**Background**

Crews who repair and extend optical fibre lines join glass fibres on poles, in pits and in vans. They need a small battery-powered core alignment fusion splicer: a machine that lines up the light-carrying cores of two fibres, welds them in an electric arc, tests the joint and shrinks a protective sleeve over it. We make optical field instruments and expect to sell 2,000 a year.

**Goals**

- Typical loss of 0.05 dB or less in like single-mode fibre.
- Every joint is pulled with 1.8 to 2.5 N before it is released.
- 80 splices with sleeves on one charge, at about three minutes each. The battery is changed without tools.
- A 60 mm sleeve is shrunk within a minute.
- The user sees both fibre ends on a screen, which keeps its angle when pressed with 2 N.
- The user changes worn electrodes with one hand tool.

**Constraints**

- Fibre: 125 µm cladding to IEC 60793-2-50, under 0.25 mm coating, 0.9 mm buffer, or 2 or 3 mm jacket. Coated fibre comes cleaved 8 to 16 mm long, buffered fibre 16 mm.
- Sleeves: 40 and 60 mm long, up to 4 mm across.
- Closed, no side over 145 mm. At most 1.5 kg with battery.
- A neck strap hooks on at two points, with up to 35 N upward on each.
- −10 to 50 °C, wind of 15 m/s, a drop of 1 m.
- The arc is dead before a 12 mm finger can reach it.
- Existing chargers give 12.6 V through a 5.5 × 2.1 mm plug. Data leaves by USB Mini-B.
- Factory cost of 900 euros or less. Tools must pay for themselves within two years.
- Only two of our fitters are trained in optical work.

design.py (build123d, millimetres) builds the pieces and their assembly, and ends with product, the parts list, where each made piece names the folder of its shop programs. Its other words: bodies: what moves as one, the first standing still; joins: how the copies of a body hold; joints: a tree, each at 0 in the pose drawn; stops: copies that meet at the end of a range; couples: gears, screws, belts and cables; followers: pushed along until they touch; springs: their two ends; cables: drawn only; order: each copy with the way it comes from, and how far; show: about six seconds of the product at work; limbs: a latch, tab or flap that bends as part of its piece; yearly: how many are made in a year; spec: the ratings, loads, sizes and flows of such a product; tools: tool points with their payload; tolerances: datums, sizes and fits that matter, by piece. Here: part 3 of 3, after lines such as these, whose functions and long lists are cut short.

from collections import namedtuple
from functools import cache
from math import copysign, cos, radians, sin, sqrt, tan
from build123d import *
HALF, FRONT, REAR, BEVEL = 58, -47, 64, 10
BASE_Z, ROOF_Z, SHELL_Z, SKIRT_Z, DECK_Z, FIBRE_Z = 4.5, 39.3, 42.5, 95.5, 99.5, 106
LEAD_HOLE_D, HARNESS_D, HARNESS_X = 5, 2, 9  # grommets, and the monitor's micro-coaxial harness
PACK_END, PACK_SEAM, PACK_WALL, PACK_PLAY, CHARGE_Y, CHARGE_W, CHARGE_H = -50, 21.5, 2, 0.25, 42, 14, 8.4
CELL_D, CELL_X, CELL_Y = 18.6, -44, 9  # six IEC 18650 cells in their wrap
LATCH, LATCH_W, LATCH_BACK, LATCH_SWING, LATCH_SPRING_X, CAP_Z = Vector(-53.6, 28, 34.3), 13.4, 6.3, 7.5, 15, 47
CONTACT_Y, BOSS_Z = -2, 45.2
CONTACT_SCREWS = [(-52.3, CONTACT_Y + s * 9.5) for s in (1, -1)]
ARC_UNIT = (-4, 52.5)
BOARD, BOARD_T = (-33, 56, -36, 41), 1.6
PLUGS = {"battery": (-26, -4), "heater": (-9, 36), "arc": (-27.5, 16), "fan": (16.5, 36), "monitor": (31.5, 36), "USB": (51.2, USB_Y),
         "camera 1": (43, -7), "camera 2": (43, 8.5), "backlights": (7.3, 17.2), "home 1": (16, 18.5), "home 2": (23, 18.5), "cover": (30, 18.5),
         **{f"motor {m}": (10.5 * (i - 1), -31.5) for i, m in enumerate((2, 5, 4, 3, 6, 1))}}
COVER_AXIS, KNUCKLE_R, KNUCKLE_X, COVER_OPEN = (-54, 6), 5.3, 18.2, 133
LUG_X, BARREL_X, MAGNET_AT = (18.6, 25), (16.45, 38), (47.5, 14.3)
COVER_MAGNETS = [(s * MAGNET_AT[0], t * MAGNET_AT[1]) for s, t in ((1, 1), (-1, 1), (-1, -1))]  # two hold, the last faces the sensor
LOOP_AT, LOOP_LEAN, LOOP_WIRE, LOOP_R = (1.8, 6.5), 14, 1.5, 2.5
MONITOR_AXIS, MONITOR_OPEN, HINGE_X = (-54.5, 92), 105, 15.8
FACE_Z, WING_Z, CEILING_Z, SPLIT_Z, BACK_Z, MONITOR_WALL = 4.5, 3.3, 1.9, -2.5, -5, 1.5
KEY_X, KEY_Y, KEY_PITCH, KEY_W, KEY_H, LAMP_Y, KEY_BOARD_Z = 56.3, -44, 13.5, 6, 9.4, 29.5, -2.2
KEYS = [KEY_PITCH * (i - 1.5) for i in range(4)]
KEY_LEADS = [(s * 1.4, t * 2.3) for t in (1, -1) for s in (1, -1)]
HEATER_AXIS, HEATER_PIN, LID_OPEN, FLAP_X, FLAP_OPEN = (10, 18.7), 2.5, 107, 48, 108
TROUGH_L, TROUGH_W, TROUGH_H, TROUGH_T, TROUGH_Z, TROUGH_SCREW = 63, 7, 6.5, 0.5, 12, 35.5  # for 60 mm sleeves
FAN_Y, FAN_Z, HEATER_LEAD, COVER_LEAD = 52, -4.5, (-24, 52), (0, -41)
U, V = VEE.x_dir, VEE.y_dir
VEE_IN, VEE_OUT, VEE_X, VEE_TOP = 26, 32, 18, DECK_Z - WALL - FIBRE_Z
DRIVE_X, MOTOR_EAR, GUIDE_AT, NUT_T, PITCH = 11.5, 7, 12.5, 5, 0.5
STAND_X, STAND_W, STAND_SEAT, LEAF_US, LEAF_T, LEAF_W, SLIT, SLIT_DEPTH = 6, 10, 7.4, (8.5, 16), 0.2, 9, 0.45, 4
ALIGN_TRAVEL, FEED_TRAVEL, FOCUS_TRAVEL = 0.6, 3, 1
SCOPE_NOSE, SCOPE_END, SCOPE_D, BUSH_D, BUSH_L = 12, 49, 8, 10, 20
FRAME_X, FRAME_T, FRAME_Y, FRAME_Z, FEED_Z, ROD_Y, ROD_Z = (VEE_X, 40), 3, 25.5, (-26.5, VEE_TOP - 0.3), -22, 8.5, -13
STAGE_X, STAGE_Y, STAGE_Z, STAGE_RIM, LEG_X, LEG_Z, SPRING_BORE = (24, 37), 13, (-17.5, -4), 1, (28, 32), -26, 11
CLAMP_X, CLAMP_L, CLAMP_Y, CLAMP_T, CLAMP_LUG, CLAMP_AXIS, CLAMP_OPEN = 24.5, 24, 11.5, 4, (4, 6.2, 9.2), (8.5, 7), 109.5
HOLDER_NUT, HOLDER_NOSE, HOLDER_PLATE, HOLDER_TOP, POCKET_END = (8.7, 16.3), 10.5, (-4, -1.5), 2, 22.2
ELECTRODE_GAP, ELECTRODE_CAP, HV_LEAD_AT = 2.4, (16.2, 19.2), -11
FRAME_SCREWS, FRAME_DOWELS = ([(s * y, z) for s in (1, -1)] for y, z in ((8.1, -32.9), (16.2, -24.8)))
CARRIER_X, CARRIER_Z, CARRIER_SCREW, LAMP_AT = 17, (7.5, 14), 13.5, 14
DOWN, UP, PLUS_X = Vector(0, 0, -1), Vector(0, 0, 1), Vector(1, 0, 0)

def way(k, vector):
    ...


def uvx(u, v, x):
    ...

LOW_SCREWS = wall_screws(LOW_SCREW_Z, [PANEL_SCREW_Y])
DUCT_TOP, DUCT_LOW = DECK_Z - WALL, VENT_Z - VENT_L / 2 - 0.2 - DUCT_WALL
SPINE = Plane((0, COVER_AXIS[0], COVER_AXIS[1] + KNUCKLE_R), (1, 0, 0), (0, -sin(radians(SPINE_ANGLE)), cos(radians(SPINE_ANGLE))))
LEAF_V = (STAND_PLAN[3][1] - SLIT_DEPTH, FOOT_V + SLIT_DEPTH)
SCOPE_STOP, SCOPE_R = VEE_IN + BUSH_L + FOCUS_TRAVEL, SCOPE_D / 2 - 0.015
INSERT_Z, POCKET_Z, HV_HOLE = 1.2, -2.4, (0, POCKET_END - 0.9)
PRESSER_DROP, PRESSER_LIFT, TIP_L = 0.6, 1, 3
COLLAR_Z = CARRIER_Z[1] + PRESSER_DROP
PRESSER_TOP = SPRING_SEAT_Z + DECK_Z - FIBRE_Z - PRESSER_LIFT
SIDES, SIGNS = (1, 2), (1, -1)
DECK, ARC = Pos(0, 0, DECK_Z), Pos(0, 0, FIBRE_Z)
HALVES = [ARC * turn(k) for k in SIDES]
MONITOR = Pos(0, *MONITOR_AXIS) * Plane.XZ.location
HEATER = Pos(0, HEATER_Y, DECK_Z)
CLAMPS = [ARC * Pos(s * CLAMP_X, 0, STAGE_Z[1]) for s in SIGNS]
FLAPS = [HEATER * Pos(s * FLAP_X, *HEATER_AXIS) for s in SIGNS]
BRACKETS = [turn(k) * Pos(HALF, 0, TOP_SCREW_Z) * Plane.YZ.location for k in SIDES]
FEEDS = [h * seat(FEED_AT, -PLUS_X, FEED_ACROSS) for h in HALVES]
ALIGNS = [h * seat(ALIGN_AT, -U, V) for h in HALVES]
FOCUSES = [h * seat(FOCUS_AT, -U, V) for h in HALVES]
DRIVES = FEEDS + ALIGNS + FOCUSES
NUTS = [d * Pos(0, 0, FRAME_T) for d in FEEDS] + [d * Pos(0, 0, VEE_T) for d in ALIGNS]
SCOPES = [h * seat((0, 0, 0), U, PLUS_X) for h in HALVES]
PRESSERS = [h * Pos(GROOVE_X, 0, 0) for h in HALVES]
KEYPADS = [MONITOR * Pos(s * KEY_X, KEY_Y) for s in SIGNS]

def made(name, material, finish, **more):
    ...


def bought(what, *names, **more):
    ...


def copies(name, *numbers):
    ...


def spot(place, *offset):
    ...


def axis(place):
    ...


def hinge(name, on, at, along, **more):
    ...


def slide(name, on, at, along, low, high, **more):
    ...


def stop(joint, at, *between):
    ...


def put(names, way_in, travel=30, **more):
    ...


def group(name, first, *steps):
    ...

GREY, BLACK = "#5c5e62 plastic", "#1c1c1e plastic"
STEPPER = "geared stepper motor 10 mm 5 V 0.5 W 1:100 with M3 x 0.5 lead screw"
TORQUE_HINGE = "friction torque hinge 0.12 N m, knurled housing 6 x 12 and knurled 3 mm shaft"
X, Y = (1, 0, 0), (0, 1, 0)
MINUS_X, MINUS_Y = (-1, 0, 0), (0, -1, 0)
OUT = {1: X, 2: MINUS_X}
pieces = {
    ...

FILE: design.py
    **made("Bezel", "PA6-GF30 V0", GREY), **made("Monitor back", "PA6-GF30 V0", GREY), **made("Keypad", "silicone", "black rubber"),
    **made("Lamp lens", "acrylic", "white plastic"), **made("Hinge cap", "rubber EPDM", "black rubber"),
    **made("Heater body", "PPS-GF40", BLACK), **made("Heater lid", "PPS-GF40", BLACK), **made("Heater clamp", "PPS-GF40", BLACK),
    **made("Heater window", "PC", "#a0242c plastic"), **made("Trough", "aluminium 5052-H32", "black ptfe"),

    **made("Heater lever", "stainless steel 304", "stainless steel"),
    **made("Clamp pad", "rubber FKM", "black rubber"), **made("Heater pad", "rubber FKM", "black rubber"),
    **made("Alignment base", "aluminium 6063-T6", "black anodised aluminium"), **made("Feed frame", "aluminium 6063-T6", "black anodised aluminium"),
    **made("Feed stage", "aluminium 6061-T6", "black anodised aluminium"), **made("Groove stand", "aluminium 6061-T6", "aluminium"),
    **made("Leaf foot", "aluminium 6061-T6", "aluminium"), **made("Leaf spring", "stainless spring steel 301", "stainless steel", flexible=True),
    **made("Leaf shim", "stainless spring steel 301", "stainless steel"),
    **made("Drive nut", "brass C360", "brass"), **made("Focus arm", "brass C360", "brass"), **made("Guide pin", "stainless steel 303", "stainless steel"),
    **made("Microscope barrel", "brass C360", "nickel"), **made("Left clamp base", "aluminium 6061-T6", "black anodised aluminium"),
    **made("Clamp base", "aluminium 6061-T6", "black anodised aluminium"), **made("Clamp lid", "free-cutting steel 11SMnPb30", "nickel"),
    **made("Electrode holder", "PBT-GF30 V0", BLACK), **made("Electrode cover", "PBT-GF30 V0", BLACK), **made("Electrode contact", "phosphor bronze", "bronze", flexible=True),
    **made("Feed spring", "spring steel", "steel"), **made("Focus spring", "spring steel", "steel"), **made("Presser spring", "spring steel", "steel"), **made("Latch spring", "spring steel", "steel"),
    **made("Main board", "FR4", "green plastic"), **made("Key board", "FR4", "green plastic"),
    **bought("TAPPING 2.2x6.5", "Latch screw", "Unit screw", "Board screw", "Monitor screw", "Heater screw", "Trough screw", "Duct screw"),
    **bought("TAPPING 2.2x13", "Carrier screw"), **bought("ISO7380 M3x6", "Panel screw", finish="stainless steel"), **bought("ISO7045 M3x6", "Front screw", finish="blackened steel"),
    **bought("ISO7045 M2.5x8", "Strap screw", "Frame screw"), **bought("ISO7045 M2.5x6", "Deck screw"), **bought("ISO4762 M2x10", "Fan screw", "Foot screw", "Holder screw"),
    **bought("ISO4762 M2x4", "Stepper screw"), **bought("ISO4762 M2x5", "Clamp screw", "Electrode screw"),
    **bought("INSERT M3x4", "Base insert"), **bought("INSERT M2x3", "Holder insert"),
    **bought("ISO2338 3x18", "Guard rod"), **bought("ISO2338 2.5x24", "Clamp pin"), **bought("ISO2338 2x6", "Frame dowel"), **bought("ISO2338 1.5x6", "Lid dog"),
    **bought("wave spring washer 3.2 x 7 x 0.15, free height 1.5, 30 N at 0.7", "Cover washer", finish="stainless steel", material="stainless spring steel 301", grams=0.04, flexible=True),
    **bought("silicone insulating bush 2.2 x 1.2 x 10 for 6 kV", "Lead bush", finish="white rubber", material="silicone", grams=0.03),
    **bought("MAGNET 4x3", "Deck magnet", "Cover magnet"), **bought("MAGNET 6x5", "Clamp magnet"),
    **bought("disc magnet 3 x 2, N42SH for 150 C", "Lid magnet", finish="nickel", material="neodymium", grams=0.1),
    **bought("disc magnet 5 x 3, N42SH for 150 C", "Heater clamp magnet", finish="nickel", material="neodymium", grams=0.45),
    **bought("hardened and ground linear shaft 3 g6 x 22", "Guide rod", finish="steel", material="bearing steel 100Cr6", grams=1.2),
    **bought("linear ball bushing LM3UU 3 x 7 x 10, unsealed, oiled", "Ball bushing", finish="steel", material="bearing steel 100Cr6", grams=1.4),
    **bought("oil-filled sintered bronze bush ISO 2795 8 x 10 x 20", "Focus bush", finish="bronze", material="sintered bronze", grams=3.7),
    **bought("hardened stainless hinge pin 2.5 x 21.5, knurled at both ends", "Lever pin", finish="stainless steel", material="stainless steel 420", grams=0.8),
    **bought("hardened stainless hinge pin 2.5 x 19, knurled at its inner end", "Heater pin", finish="stainless steel", material="stainless steel 420", grams=0.7),
    **bought(TORQUE_HINGE, "Torque housing", finish="steel", material="steel", grams=2), **bought(TORQUE_HINGE, "Torque shaft", finish="steel", material="steel", grams=1),
    **bought("rubber grommet for a 5 mm hole in 2 mm", "Deck grommet", finish="black rubber", material="rubber", grams=0.1),
    **bought("split rubber grommet for a 5 mm hole in 1.5 mm, gripping a 2 mm cable", "Shell grommet", finish="black rubber", material="rubber", grams=0.1),
    **bought("FOOT 16x4.5", "Foot"), **bought("LED 3", "Backlight LED"),
    **bought(STEPPER, "Stepper", finish="steel", material="steel", grams=7),
    **bought(STEPPER, "Lead screw", finish="steel", material="steel", grams=1, threads=[{"male": True, "d": 3, "pitch": PITCH, "from": [0, 0, 0.5], "to": [0, 0, 10.5]}]),
    **bought("Li-ion pack 3S2P 18650 11.1 V 5200 mAh with protection board and thermistor", "Cell pack", finish="blue plastic", grams=290),
    **bought("battery contact pad block 3-pole 6 A", "Battery contacts", finish=BLACK, grams=2),
    **bought("spring-loaded battery connector 3-pole 6 A", "Bay contacts", finish=BLACK, grams=4),
    **bought("DC socket 5.5 x 2.1 12.6 V 2 A", "Charge socket", finish=BLACK, grams=2),
    **bought("potted constant-current arc generator 9 to 13 V 10 W, 4 kV strike, earthed centre tap, set input and current monitor", "Arc unit", finish=BLACK, grams=25),
    **bought("Hall switch in a 4 mm barrel, 3.3 V, open drain, on at 30 mT and off at 25 mT", "Cover sensor", finish=BLACK, grams=1),
    **bought("reflective optical sensor in a 3 mm barrel, 3.3 V", "Home sensor", finish=BLACK, grams=0.2),
    **bought("fan 20 x 6 5 V 0.4 W 1.5 CFM", "Fan", finish=BLACK, grams=3),
    **bought("4.3 inch touch display module 5 V 1.5 W with tempered glass", "Display", finish="#060607 plastic", grams=55),
    **bought("polyimide film heater 12 V 30 W with thermistor and thermal fuse, on high-temperature silicone adhesive", "Film heater", finish="#b8741a plastic", grams=1),
    **bought("ceramic V-groove block 5.5 x 4 x 5 with a 4 mm groove for 125 um fibre", "V-groove", finish="white plastic", material="ceramic", grams=0.7),
    **bought("ceramic pad 2.6 x 3", "Presser tip", finish="white plastic", material="ceramic", grams=0.06),
    **bought("microscope objective f 9 in an M4 x 0.5 mount", "Objective", finish="clear", material="glass", grams=0.3,
             threads=[{"male": True, "d": 4, "pitch": 0.5, "from": [0, 0, 0], "to": [0, 0, 4]}]),
    **bought("CMOS camera module 8.6 x 8.6 3.3 V 0.2 W", "Camera", finish=BLACK, grams=1),
    **bought("tungsten splicer electrode 2 x 18 with brass cap", "Electrode", finish="steel", material="tungsten", grams=1.2),
}
pieces["Deck"]["threads"] = [{"male": False, "d": 4, "pitch": 0.5, "from": [s * LUG_X[1], *COVER_AXIS], "to": [s * LUG_X[0], *COVER_AXIS]} for s in SIGNS]

bodies = {
    "frame": ["Base-1"],
    "cover": ["Wind cover-1", "Cable guard-1", "Spine strip-1", "Presser carrier-1", *copies("Cover magnet", 1, 2, 3),
              *[f"{n}-{k}" for k in SIDES for n in ("Cover pad", "Carrier screw", "Backlight LED", "Presser spring")]],
    "monitor": ["Bezel-1", "Monitor back-1", "Display-1", *copies("Monitor screw", 1, 2, 3, 4),
                *[f"{n}-{k}" for k in SIDES for n in ("Keypad", "Key board", "Lamp lens", "Torque shaft")]],
    "battery": ["Battery bottom-1", "Battery top-1", "Cell pack-1", "Battery contacts-1", "Charge socket-1", "Charge flap-1"],
    "latch": ["Latch-1"],
    "heater lid": ["Heater lid-1", "Heater lever-1", "Lever pin-1", "Heater pin-1", *copies("Lid dog", 1, 2), *copies("Lid magnet", 3, 4)],
}
joints = [
    hinge("cover", "frame", spot(DECK, 0, *COVER_AXIS), X, range=[0, COVER_OPEN], holds_by=["Cover washer-1", "Wind cover-1"]),
    hinge("monitor", "frame", (0, *MONITOR_AXIS), MINUS_X, range=[0, MONITOR_OPEN], holds_by=["Torque housing-1", "Torque shaft-1"]),
    hinge("heater lid", "frame", spot(HEATER, 0, *HEATER_AXIS), MINUS_X, range=[0, LID_OPEN], holds_by="hand"),
    hinge("latch", "frame", LATCH, MINUS_Y, range=[0, LATCH_SWING]),
    slide("battery", "frame", (0, CELL_Y, PACK_SEAM), X, 0, 112, comes_out=True, after={"latch": LATCH_SWING}),
]
stops = [
    stop("cover", 0, "Wind cover-1", "Deck-1"), stop("cover", COVER_OPEN, "Wind cover-1", "Deck-1"),
    stop("monitor", 0, "Monitor back-1", "Shell-1"), stop("monitor", MONITOR_OPEN, "Monitor back-1", "Deck-1"),
    stop("heater lid", 0, "Heater lid-1", "Heater body-1"), stop("heater lid", LID_OPEN, "Heater lid-1", "Heater body-1"),
    stop("latch", 0, "Latch-1", "Base-1"), stop("latch", LATCH_SWING, "Latch-1", "Latch cap-1"), stop("battery", 0, "Battery bottom-1", "Base-1"),
]
springs = [{"copy": "Latch spring-1", "from": ["frame", [LATCH.X + LATCH_SPRING_X, LATCH.Y, CAP_Z]], "to": ["latch", list(LATCH + (LATCH_SPRING_X, 0, LATCH_BACK))]}]
joins = [
    *[[n, "Base-1", "glue"] for n in copies("Foot", 1, 2, 3, 4)], *[[n, "Base-1", "press"] for n in copies("Base insert", 1, 2, 3, 4)],
    ["Battery top-1", "Battery bottom-1", "weld"], *[[n, "Battery bottom-1", "glue"] for n in ("Cell pack-1", "Battery contacts-1", "Charge socket-1")],
    ["Charge flap-1", "Charge socket-1", "press"], ["USB flap-1", "Shell-1", "snap"], ["Shell grommet-1", "Shell-1", "snap"],
    ["Air filter-1", "Rear panel-1", "glue"], ["Cover magnet-3", "Wind cover-1", "glue"], ["Lever pin-1", "Heater lid-1", "press"], ["Heater pin-1", "Heater lid-1", "press"],
    ["Cover sensor-1", "Deck-1", "glue"], ["Cable guard-1", "Wind cover-1", "glue"], ["Spine strip-1", "Wind cover-1", "glue"],
    ["Display-1", "Bezel-1", "glue"], ["Heater window-1", "Heater body-1", "glue"], ["Film heater-1", "Trough-1", "glue"], ["Heater lever-1", "Lever pin-1", "press"],
]
couples, followers, CLAMP_BASES = [], [], {1: "Clamp base-1", 2: "Left clamp base-1"}
for k in SIDES:
    half, feed, align, focus, scope, clamp = (p[k - 1] for p in (HALVES, FEEDS, ALIGNS, FOCUSES, SCOPES, CLAMPS))
    pair = (2 * k - 1, 2 * k)
    bodies |= {
        f"loop {k}": [f"Strap loop-{k}"],
        f"heater clamp {k}": [f"Heater clamp-{k}", f"Heater pad-{k}", f"Heater clamp magnet-{k + 2}"],
        f"feed {k}": [f"Lead screw-{k}"], f"align {k}": [f"Lead screw-{k + 2}"], f"focus {k}": [f"Lead screw-{k + 4}"],
        f"feed nut {k}": [f"Drive nut-{k}"], f"align nut {k}": [f"Drive nut-{k + 2}"],
        f"stage {k}": [f"Feed stage-{k}", CLAMP_BASES[k], f"Clamp magnet-{k}", f"Clamp pin-{k}", *copies("Clamp screw", *pair), *copies("Ball bushing", *pair)],
        f"clamp {k}": [f"Clamp lid-{k}", f"Clamp pad-{k}"],
        f"stand {k}": [f"Groove stand-{k}", f"V-groove-{k}", *copies("Leaf shim", *[n + 4 for n in pair])],
        f"microscope {k}": [f"Microscope barrel-{k}", f"Objective-{k}", f"Camera-{k}", f"Focus arm-{k}"],
        f"presser {k}": [f"Presser-{k}", f"Presser tip-{k}"],
    }
    joints += [
        hinge(f"loop {k}", "frame", spot(BRACKETS[k - 1], 0, LOOP_AT[1], LOOP_AT[0]), Y, slack=True),
        hinge(f"heater clamp {k}", "frame", spot(FLAPS[k - 1]), MINUS_X, range=[0, FLAP_OPEN], holds_by="hand"),
        hinge(f"feed {k}", "frame", spot(feed), axis(feed), range=[-FEED_TRAVEL / PITCH * 360, 0]),
        hinge(f"align {k}", "frame", spot(align), axis(align), range=[-ALIGN_TRAVEL / PITCH * 360, 0]),
        hinge(f"focus {k}", "frame", spot(focus), axis(focus), range=[-FOCUS_TRAVEL / PITCH * 360, FOCUS_TRAVEL / PITCH * 360]),
        slide(f"feed nut {k}", "frame", spot(NUTS[k - 1]), axis(feed), 0, FEED_TRAVEL),
        slide(f"align nut {k}", "frame", spot(NUTS[k + 1]), axis(align), 0, ALIGN_TRAVEL),
        slide(f"stage {k}", "frame", spot(half, CLAMP_X, 0, ROD_Z), axis(feed), 0, FEED_TRAVEL),
        slide(f"stand {k}", "frame", spot(half, *uvx(LEAF_US[0], sum(LEAF_V) / 2, DRIVE_X)), axis(align), 0, ALIGN_TRAVEL, flexes=f"Leaf spring-{pair[0]}"),
        slide(f"microscope {k}", "frame", spot(scope, 0, 0, VEE_IN), axis(focus), -FOCUS_TRAVEL, FOCUS_TRAVEL),
        slide(f"presser {k}", "cover", spot(PRESSERS[k - 1], 0, 0, CARRIER_Z[0]), UP, -PRESSER_DROP, PRESSER_LIFT),
        hinge(f"clamp {k}", f"stage {k}", spot(clamp, 0, *CLAMP_AXIS), MINUS_X, range=[0, CLAMP_OPEN], after={"cover": COVER_OPEN}),
    ]
    stops += [
        stop(f"heater clamp {k}", 0, f"Heater pad-{k}", "Heater body-1"), stop(f"heater clamp {k}", FLAP_OPEN, f"Heater clamp-{k}", "Heater body-1"),
        stop(f"feed nut {k}", 0, f"Drive nut-{k}", f"Feed frame-{k}"), stop(f"feed nut {k}", FEED_TRAVEL, f"Drive nut-{k}", f"Guide pin-{k}"),
        stop(f"align nut {k}", 0, f"Drive nut-{k + 2}", "Alignment base-1"), stop(f"align nut {k}", ALIGN_TRAVEL, f"Drive nut-{k + 2}", f"Guide pin-{k + 2}"),
        *[stop(f"stage {k}", at, f"Feed stage-{k}", f"Feed frame-{k}") for at in (0, FEED_TRAVEL)],
        stop(f"microscope {k}", -FOCUS_TRAVEL, f"Focus arm-{k}", "Alignment base-1"), stop(f"microscope {k}", FOCUS_TRAVEL, f"Microscope barrel-{k}", f"Focus bush-{k}"),
        stop(f"presser {k}", -PRESSER_DROP, f"Presser-{k}", "Presser carrier-1"), stop(f"presser {k}", PRESSER_LIFT, f"Presser-{k}", "Wind cover-1"),
        stop(f"clamp {k}", 0, f"Clamp pad-{k}", CLAMP_BASES[k]), stop(f"clamp {k}", CLAMP_OPEN, f"Clamp lid-{k}", CLAMP_BASES[k]),
    ]
    couples += [{"follows": f"{moved} {k}", "drive": f"{drive} {k}", "ratio": -PITCH / 360, "between": [nut_copy, f"Lead screw-{n}"]} for moved, drive, nut_copy, n in (
        ("feed nut", "feed", f"Drive nut-{k}", k), ("align nut", "align", f"Drive nut-{k + 2}", k + 2), ("microscope", "focus", f"Focus arm-{k}", k + 4))]
    followers += [
        {"joint": f"stage {k}", "between": [f"Feed stage-{k}", f"Drive nut-{k}"], "toward": -1},
        {"joint": f"stand {k}", "between": [f"Groove stand-{k}", f"Drive nut-{k + 2}"], "toward": -1},
        {"joint": f"presser {k}", "between": [f"Presser tip-{k}", f"V-groove-{k}"], "toward": -1},
        {"joint": f"heater clamp {k}", "between": [f"Heater clamp-{k}", f"Lid dog-{k}"], "toward": -1},
    ]
    springs += [
        {"copy": f"Feed spring-{k}", "from": ["frame", spot(half, FRAME_X[0] + FRAME_T, 0, ROD_Z)], "to": [f"stage {k}", spot(half, STAGE_X[0] + SPRING_BORE, 0, ROD_Z)]},
        {"copy": f"Focus spring-{k}", "from": ["frame", spot(scope, 0, 0, VEE_OUT)], "to": [f"microscope {k}", spot(scope, 0, 0, SCOPE_STOP)]},
        {"copy": f"Presser spring-{k}", "from": ["cover", spot(PRESSERS[k - 1], 0, 0, PRESSER_TOP + PRESSER_LIFT)], "to": [f"presser {k}", spot(PRESSERS[k - 1], 0, 0, COLLAR_Z + 1)]},
        *[{"copy": f"Leaf spring-{n}", "from": ["frame", spot(half, *uvx(u, LEAF_V[1], STAND_X + STAND_W / 2))],
           "to": [f"stand {k}", spot(half, *uvx(u, LEAF_V[0], STAND_X + STAND_W / 2))]} for n, u in zip(pair, LEAF_US)],
    ]
    joins += [
        *[[f"{a}-{k}", b, how] for a, b, how in (
            ("Exit pad", "Deck-1", "glue"), ("Deck grommet", "Deck-1", "snap"), ("Cover magnet", "Wind cover-1", "glue"), ("Backlight LED", "Presser carrier-1", "glue"),
            ("Deck magnet", "Deck-1", "glue"), ("Cover pad", "Wind cover-1", "glue"), ("Focus bush", "Alignment base-1", "press"), ("Lead bush", "Alignment base-1", "press"),
            ("Clamp magnet", CLAMP_BASES[k], "glue"), ("Clamp pin", CLAMP_BASES[k], "press"),
            ("Lamp lens", "Bezel-1", "glue"), ("Torque shaft", "Monitor back-1", "press"), ("Torque housing", "Deck-1", "press"), ("Hinge cap", "Deck-1", "press"),
            ("Cover pivot", "Deck-1", "glue"),  # a dry thread-lock patch
            ("Lid dog", "Heater lid-1", "glue"), ("Lid magnet", "Heater body-1", "glue"), ("Heater clamp magnet", "Heater body-1", "glue"))],
        *[[f"{a}-{k}", f"{b}-{k}", how] for a, b, how in (
            ("Presser tip", "Presser", "glue"), ("Heater pad", "Heater clamp", "glue"), ("V-groove", "Groove stand", "glue"),
            ("Camera", "Microscope barrel", "glue"), ("Focus arm", "Microscope barrel", "glue"),
            ("Home sensor", "Feed frame", "glue"), ("Guide pin", "Feed frame", "glue"),
            ("Guard rod", "Leaf foot", "glue"), ("Electrode contact", "Electrode holder", "glue"),
            ("Clamp pad", "Clamp lid", "glue"), ("Holder insert", "Electrode holder", "press"))],
        [f"Lid magnet-{k + 2}", "Heater lid-1", "glue"], [f"Heater clamp magnet-{k + 2}", f"Heater clamp-{k}", "glue"], [f"Guide pin-{k + 2}", "Alignment base-1", "glue"],
        *[[f"{a}-{n}", f"{b}-{k}", "glue"] for n in pair for a, b in (("Guide rod", "Feed frame"), ("Ball bushing", "Feed stage"), ("Channel plug", "Feed frame"), ("Leaf shim", "Leaf foot"))],
        *[j for n in pair for j in ([f"Leaf shim-{n + 4}", f"Groove stand-{k}", "glue"], [f"Frame dowel-{n}", "Alignment base-1", "press"])],
        *[[f"Leaf spring-{n}", f"{end}-{k}", "glue"] for n in pair for end in ("Leaf foot", "Groove stand")],
    ]


def motor_steps(n, outward):
    return [put(f"Stepper-{n}, Lead screw-{n}", outward, 20), put(copies("Stepper screw", 2 * n - 1, 2 * n), outward, 25)]


def half_groups(k):
    pair, out, back = (2 * k - 1, 2 * k), OUT[k], OUT[3 - k]
    return [
        group(f"flexure {k}", f"Leaf foot-{k}", put(copies("Leaf spring", *pair) + [f"Guard rod-{k}"], way(k, -V), 10),
              put(f"Groove stand-{k}", way(k, -V), 10), put(copies("Leaf shim", *pair, *[n + 4 for n in pair]), out, 12)),
        group(f"optics {k}", f"Microscope barrel-{k}", put(f"Objective-{k}", way(k, -U), 10), put(f"Camera-{k}", way(k, U), 10)),
        group(f"sprung stage {k}", f"Feed stage-{k}", put(copies("Ball bushing", *pair) + [f"Feed spring-{k}"], back, 20)),
        group(f"feed unit {k}", f"Feed frame-{k}", put(f"Drive nut-{k}", UP), put(f"Guide pin-{k}", back), put(f"@sprung stage {k}", UP),
              put(copies("Guide rod", *pair), out), *motor_steps(k, out), put(f"Home sensor-{k}", out),
              *[put(f"Channel plug-{n}", way(k, (0, s, 0)), 10) for n, s in zip(pair, SIGNS)]),
        group(f"padded lid {k}", f"Clamp lid-{k}", put(f"Clamp pad-{k}", DOWN, 10)),
        group(f"holder {k}", f"Electrode holder-{k}", put(f"Holder insert-{k}", UP, 10), put(f"Electrode contact-{k}", UP, 10),
              put(f"Electrode-{k}", UP, 10), put(f"Electrode cover-{k}", UP, 10), put(f"Electrode screw-{k}", UP, 10)),
        group(f"tipped presser {k}", f"Presser-{k}", put(f"Presser tip-{k}", DOWN, 10)),
        group(f"padded clamp {k}", f"Heater clamp-{k}", put(f"Heater clamp magnet-{k + 2}", DOWN, 10), put(f"Heater pad-{k}", DOWN, 10)),
        group(f"strap fitting {k}", f"Strap bracket-{k}", put(f"Strap loop-{k}", back, 10)),
    ]


def both(name):
    return copies(name, *SIDES)


def each_side(name, travel=30):
    return [put(f"{name}-{k}" if name[0] != "@" else f"{name} {k}", OUT[k], travel) for k in SIDES]


order = [
    *half_groups(1), *half_groups(2),

    group("alignment unit", "Alignment base-1",
          *[s for k in SIDES for s in (put(f"Focus bush-{k}, Lead bush-{k}", way(k, U)), put(f"Focus spring-{k}", way(k, U)), put(copies("Frame dowel", 2 * k - 1, 2 * k), OUT[k]))],
          *[s for k in SIDES for s in (put(f"Focus arm-{k}", way(k, -U), 50), put(f"Drive nut-{k + 2}", way(k, -U), 50), put(f"Guide pin-{k + 2}", way(k, -U), 50))],
          *[s for k in SIDES for s in (put(f"@optics {k}", way(k, U), 45), *motor_steps(k + 2, way(k, U)), *motor_steps(k + 4, way(k, U)))],
          *[s for k in SIDES for s in (put(f"@flexure {k}", OUT[k]), put(copies("Foot screw", 2 * k - 1, 2 * k), way(k, V)),
                                       put(f"@feed unit {k}", OUT[k]), put(copies("Frame screw", 2 * k - 1, 2 * k), OUT[k]))],
          put(both("V-groove"), UP)),  # bonded last, both pressed to one gauge wire, with the stands at mid travel
    group("heated trough", "Trough-1", put("Film heater-1", DOWN, 10)),
    group("lid", "Heater lid-1", put(copies("Lid magnet", 3, 4), DOWN, 10), *each_side("Lid dog", 10)),
    group("heater", "Heater body-1", put(both("Lid magnet") + both("Heater clamp magnet"), UP), put("Heater window-1", MINUS_Y), put("@heated trough", UP),
          put(both("Trough screw"), UP), put("@lid", UP), put("@padded clamp 1", UP), put("@padded clamp 2", UP),
          put("Lever pin-1", X), put("Heater pin-1", MINUS_X), put("Heater lever-1", X)),
    group("carrier", "Presser carrier-1", *[s for k in SIDES for s in (put(f"Backlight LED-{k}", way(k, -U), 15), put(f"@tipped presser {k}", UP), put(f"Presser spring-{k}", UP))]),
    group("wind cover", "Wind cover-1", put("Spine strip-1", SPINE.z_dir, 10), put("Cable guard-1", MINUS_Y, 15), put(copies("Cover magnet", 1, 2, 3) + both("Cover pad"), DOWN, 10),
          put("@carrier", DOWN), put(both("Carrier screw"), DOWN)),
    group("back", "Monitor back-1", put(both("Key board"), MINUS_Y, 10)),
    group("screen", "Bezel-1", put(both("Lamp lens"), Y, 15), put("Display-1", Y, 15), put(both("Keypad"), Y, 15), put("@back", Y, 15), put(copies("Monitor screw", 1, 2, 3, 4), Y, 15)),
    group("top", "Deck-1", put(both("Exit pad") + both("Deck grommet") + both("Deck magnet"), UP), put("Cover sensor-1, Fan-1", DOWN), put(both("Fan screw"), DOWN),
          put("Fan duct-1", DOWN), put(both("Duct screw"), UP), put("@heater", UP), put(both("Heater screw"), DOWN),
          put("@alignment unit", DOWN, 40), put(copies("Deck screw", 1, 2, 3, 4), UP),
          *[s for k in SIDES for s in (put(CLAMP_BASES[k], UP), put(copies("Clamp screw", 2 * k - 1, 2 * k), UP), put(f"Clamp magnet-{k}", UP), put(f"@padded lid {k}", UP),
                                       put(f"Clamp pin-{k}", OUT[k]), put(f"@holder {k}", UP), put(copies("Holder screw", 2 * k - 1, 2 * k), UP))],
          put("@wind cover", UP, 40), put(both("Cover washer"), MINUS_Y, 15), *each_side("Cover pivot", 15),
          put("@screen", MINUS_Y), *[put(f"Torque housing-{k}, Torque shaft-{k}", OUT[k]) for k in SIDES], *each_side("Hinge cap")),
    group("socket", "Charge socket-1", put("Charge flap-1", X, 15)),
    group("pack", "Battery bottom-1", put("Cell pack-1, Battery contacts-1", UP), put("@socket", UP), put("Battery top-1", UP)),
    group("rear", "Rear panel-1", put("Air filter-1", MINUS_Y, 10)),
    {"put": ["Base-1"]}, put(copies("Foot", 1, 2, 3, 4), DOWN, 10),
    *[put(f"Base insert-{n}", -inward, 10) for n, (_, inward) in enumerate(LOW_SCREWS, 1)],
    put("@pack", X, 120),
    put("Latch-1, Bay contacts-1, Arc unit-1, Main board-1", UP, 40), put("Latch spring-1", UP), put("Latch cap-1", UP),
    put(both("Latch screw") + copies("Unit screw", 1, 2, 3, 4) + copies("Board screw", 1, 2, 3, 4), UP),
    put("Shell-1", UP, 30), put(copies("Panel screw", 3, 4) + ["Shell grommet-1"], MINUS_Y),
    put("@top", UP, 90),  # its leads are plugged while it is held above the shell, and the monitor's harness is laid in the slit
    put(both("Front screw"), MINUS_Y), put("@rear", Y), put(copies("Panel screw", 1, 5), X), put(copies("Panel screw", 2, 6), MINUS_X),
    *each_side("@strap fitting"), put(copies("Strap screw", 1, 3), X), put(copies("Strap screw", 2, 4), MINUS_X),
    put("USB flap-1", X),
]


def wires(count, d, *stations, across=X, finish="black rubber"):
    """Leads side by side through (body, place) stations; a bare place is on the frame."""
    on = [s[0] if isinstance(s[0], str) else "frame" for s in stations]
    places = [Vector(s[1] if isinstance(s[0], str) else s) for s in stations]
    ways = [(after - before).normalized() for before, after in zip(places[:1] + places, places[1:] + places[-1:])]
    return [{"d": d, "finish": finish, "through": [[b, list(p + Vector(across) * d * (i - (count - 1) / 2)), list(w)] for b, p, w in zip(on, places, ways)]}
            for i in range(count)]


def plugged(name, height=4.2, shift=(0, 0)):
    """Leaves a plug of the main board upward."""
    return [(PLUGS[name][0] + shift[0], PLUGS[name][1] + shift[1], BOSS_Z + BOARD_T + height + rise) for rise in (0, 3)]


cables = [
    *wires(3, 1.8, *plugged("battery", 16.5, (0, -4)), (-37, -5, 69), (-50, CONTACT_Y, 57), (CONTACT_SCREWS[0][0], CONTACT_Y, BOSS_Z + 1.5), across=Y),
    *wires(3, 1.4, ("battery", (CELL_X, CONTACT_Y, PACK_SEAM)), ("battery", (PACK_END + 4, CONTACT_Y, PACK_SEAM)), across=Y),
    *wires(2, 1.2, ("battery", (CELL_X + 82, CHARGE_Y, PACK_SEAM)), ("battery", (HALF - 14.3, CHARGE_Y, PACK_SEAM)), across=Y),
    *wires(4, 1, *plugged("arc", 6, (0, -3)), (-20, 38, 61), (5, 47, 63), (7, ARC_UNIT[1] - 3, BOSS_Z + 13), across=Y),  # supply, ground, set and monitor
    *wires(1, 1, (ARC_UNIT[0] + 13, ARC_UNIT[1] + 3, BOSS_Z + 13), (22, 44, 66), (29, 12, 70), spot(ARC, FRAME_X[0] + FRAME_T + 2.1, *FRAME_SCREWS[0]),
           finish="green rubber"),  # bonds the case to the arc unit's centre tap, which is the board's ground
    *wires(4, 0.8, *plugged("heater", 7, (3.7, 0)), *[(*HEATER_LEAD, z) for z in (88, DECK_Z + 4, DECK_Z + TROUGH_Z - 0.3)]),
    *wires(2, 0.8, *plugged("fan"), (24, 44, 85), *[(x, FAN_Y - 4, DUCT_TOP - 0.6) for x in (21, 15)], spot(DECK, 10, FAN_Y - 4, FAN_Z - 2), across=Y),
    *wires(3, 0.6, *plugged("cover"), (0, 22, 58), (-44, 10, 70), (*COVER_MAGNETS[2], 80), spot(DECK, *COVER_MAGNETS[2], -7.5)),
    *wires(2, HARNESS_D / 2, *plugged("monitor"), (44, -20, 60), (20, -41, 80), *[(HARNESS_X, FRONT + y, MONITOR_AXIS[1]) for y in (5, -2)],
           (HARNESS_X - 2.5, MONITOR_AXIS[0] + 0.7, MONITOR_AXIS[1]),
           *[("monitor", spot(MONITOR, *at)) for at in ((1, 0, 0), (-2, -2.3, -2.6), (-2, -6, -3.7), (-2, -9.4, -3.4), (-2, -10.3, CEILING_Z - 3))],
           across=(0.7, 0, 0.7)),  # the harness: one bundle for the supply and one for the signals
]
for k, s in zip(SIDES, SIGNS):
    half, scope, keys = HALVES[k - 1], SCOPES[k - 1], KEYPADS[k - 1]
    lamp_way = [(COVER_LEAD[0], COVER_LEAD[1] + 0.4 * s, z) for z in (92, DECK_Z + 2)]  # then round the cover's axis
    lamp_way += [("cover", (0.7 * s, y, z)) for y, z in ((-52, 105.5), (-47, 111), (-30, 119))] + [("cover", spot(half, 0, 0, CARRIER_Z[1] + 3))] * (k == 1)
    cables += [
        *wires(4, 0.5, *plugged(f"motor {k}"), (s * 50, -10, 65), spot(FEEDS[k - 1], 0, -5, -12)),
        *[w for m in (k + 2, k + 4) for w in wires(4, 0.5, *plugged(f"motor {m}"), *[spot(DRIVES[m - 1], 0, 0, z) for z in (-24, -15)])],
        *wires(3, 0.5, *plugged(f"home {k}"), (s * 45, 20, 62), (s * 52, 12, 90), spot(half, STAGE_X[1] + 10.3, 0, ROD_Z), across=UP),
        *wires(1, 2, *plugged(f"camera {k}", 1.5, (4.4, 0)), (14, -s * 38, 60), *[(f"microscope {k}", spot(scope, 0, 0, SCOPE_END + u)) for u in (7, 4)]),
        *wires(1, 1.2, (ARC_UNIT[0] - 12 + 3 * k, ARC_UNIT[1], BOSS_Z + 13), (-28, 40, 68), (-30, s * 30, 73), (-22, s * 34, 88), (-5, s * 35, 88.5),
               *[spot(half, *uvx(HV_LEAD_AT, v, 0)) for v in (VEE_OUT + 1, 22.5)], spot(half, *HV_HOLE, HOLDER_PLATE[0]), spot(half, 0, POCKET_END - 0.3, POCKET_Z + 0.5), finish="red rubber"),
        *wires(2, 0.6, *plugged("backlights", 4.5, (1.5, 0)), (s * 5, -41, 62), *lamp_way, ("cover", spot(scope, 0, 0, -LAMP_AT - 5))),
        # The leads of keys and lamp join the monitor's cable behind the display
        *[w for x, y in KEY_LEADS for w in wires(1, 0.6, *[("monitor", spot(keys, *at)) for at in ((-s * 7, y, CEILING_Z - 3), (x, y, KEY_BOARD_Z - 0.5), (x, y, KEY_BOARD_Z))])],
    ]

limbs = [{"name": f"key {4 * (k - 1) + n}", "of": f"Keypad-{k}", "box": [[-3.5, y - 5, 0.5], [3.5, y + 5, 5]],
          "at": spot(KEYPADS[k - 1], 0, y + KEY_PITCH / 2, WING_Z), "axis": X, "range": [0, 4.5]} for k in SIDES for n, y in enumerate(KEYS, 1)]

product = {
    "name": "Core alignment fusion splicer",
    "yearly": 2000,
    "pieces": pieces, "bodies": bodies, "joins": joins, "joints": joints, "stops": stops,
    "couples": couples, "followers": followers, "springs": springs, "limbs": limbs, "cables": cables, "order": order,
    "tolerances": {"together": [["Feed frame", "Alignment base"]]},
    "spec": {
        "size": [126, 125, 131],  # over the strap fittings
        "volts": 11.1, "watts": 45, "hot": {"Film heater-1": 200}, "use": "outdoor", "celsius": [-10, 50], "drop_mm": 1000,
        "mates": [["Main board-1", "USB Mini-B"], ["Charge socket-1", "DC 5.5 x 2.1"]],
        "swap": {"pull": X, "grip": "Battery bottom-1", "release": "latch", "tools": False},
        "work": [{"drive": f"{drive} {k}", "by": "motor", "out": f"{out} {k}", "travel": travel, "newtons": force, "rated": 30} for k in SIDES
                 for drive, out, travel, force in (("feed", "stage", FEED_TRAVEL, 2.3), ("align", "stand", ALIGN_TRAVEL, 8), ("focus", "microscope", 2 * FOCUS_TRAVEL, 2.7))],
        "loads": [{"on": f"Strap loop-{k}", "newtons": 35, "way": [0, 0, 1]} for k in SIDES],
    },
    "show": [
        {"move": {"monitor": 55}, "seconds": 0.8},
        {"move": {"cover": 110}, "seconds": 0.9},
        {"move": {"clamp 1": 100, "clamp 2": 100}, "seconds": 0.6},
        {"move": {"clamp 1": 0, "clamp 2": 0}, "seconds": 0.5},
        {"move": {"feed 1": -1800, "feed 2": -1800, "align 1": -240, "align 2": -240, "focus 1": 200, "focus 2": 200}, "seconds": 1},
        {"move": {"cover": 0}, "seconds": 0.8},
        {"move": {"key 4": 4.5}, "seconds": 0.15},
        {"move": {"key 4": 0}, "light": True, "seconds": 0.5},
        {"move": {"heater lid": LID_OPEN}, "seconds": 0.7},
        {"move": {"heater lid": 0}, "seconds": 0.6},
    ],
}
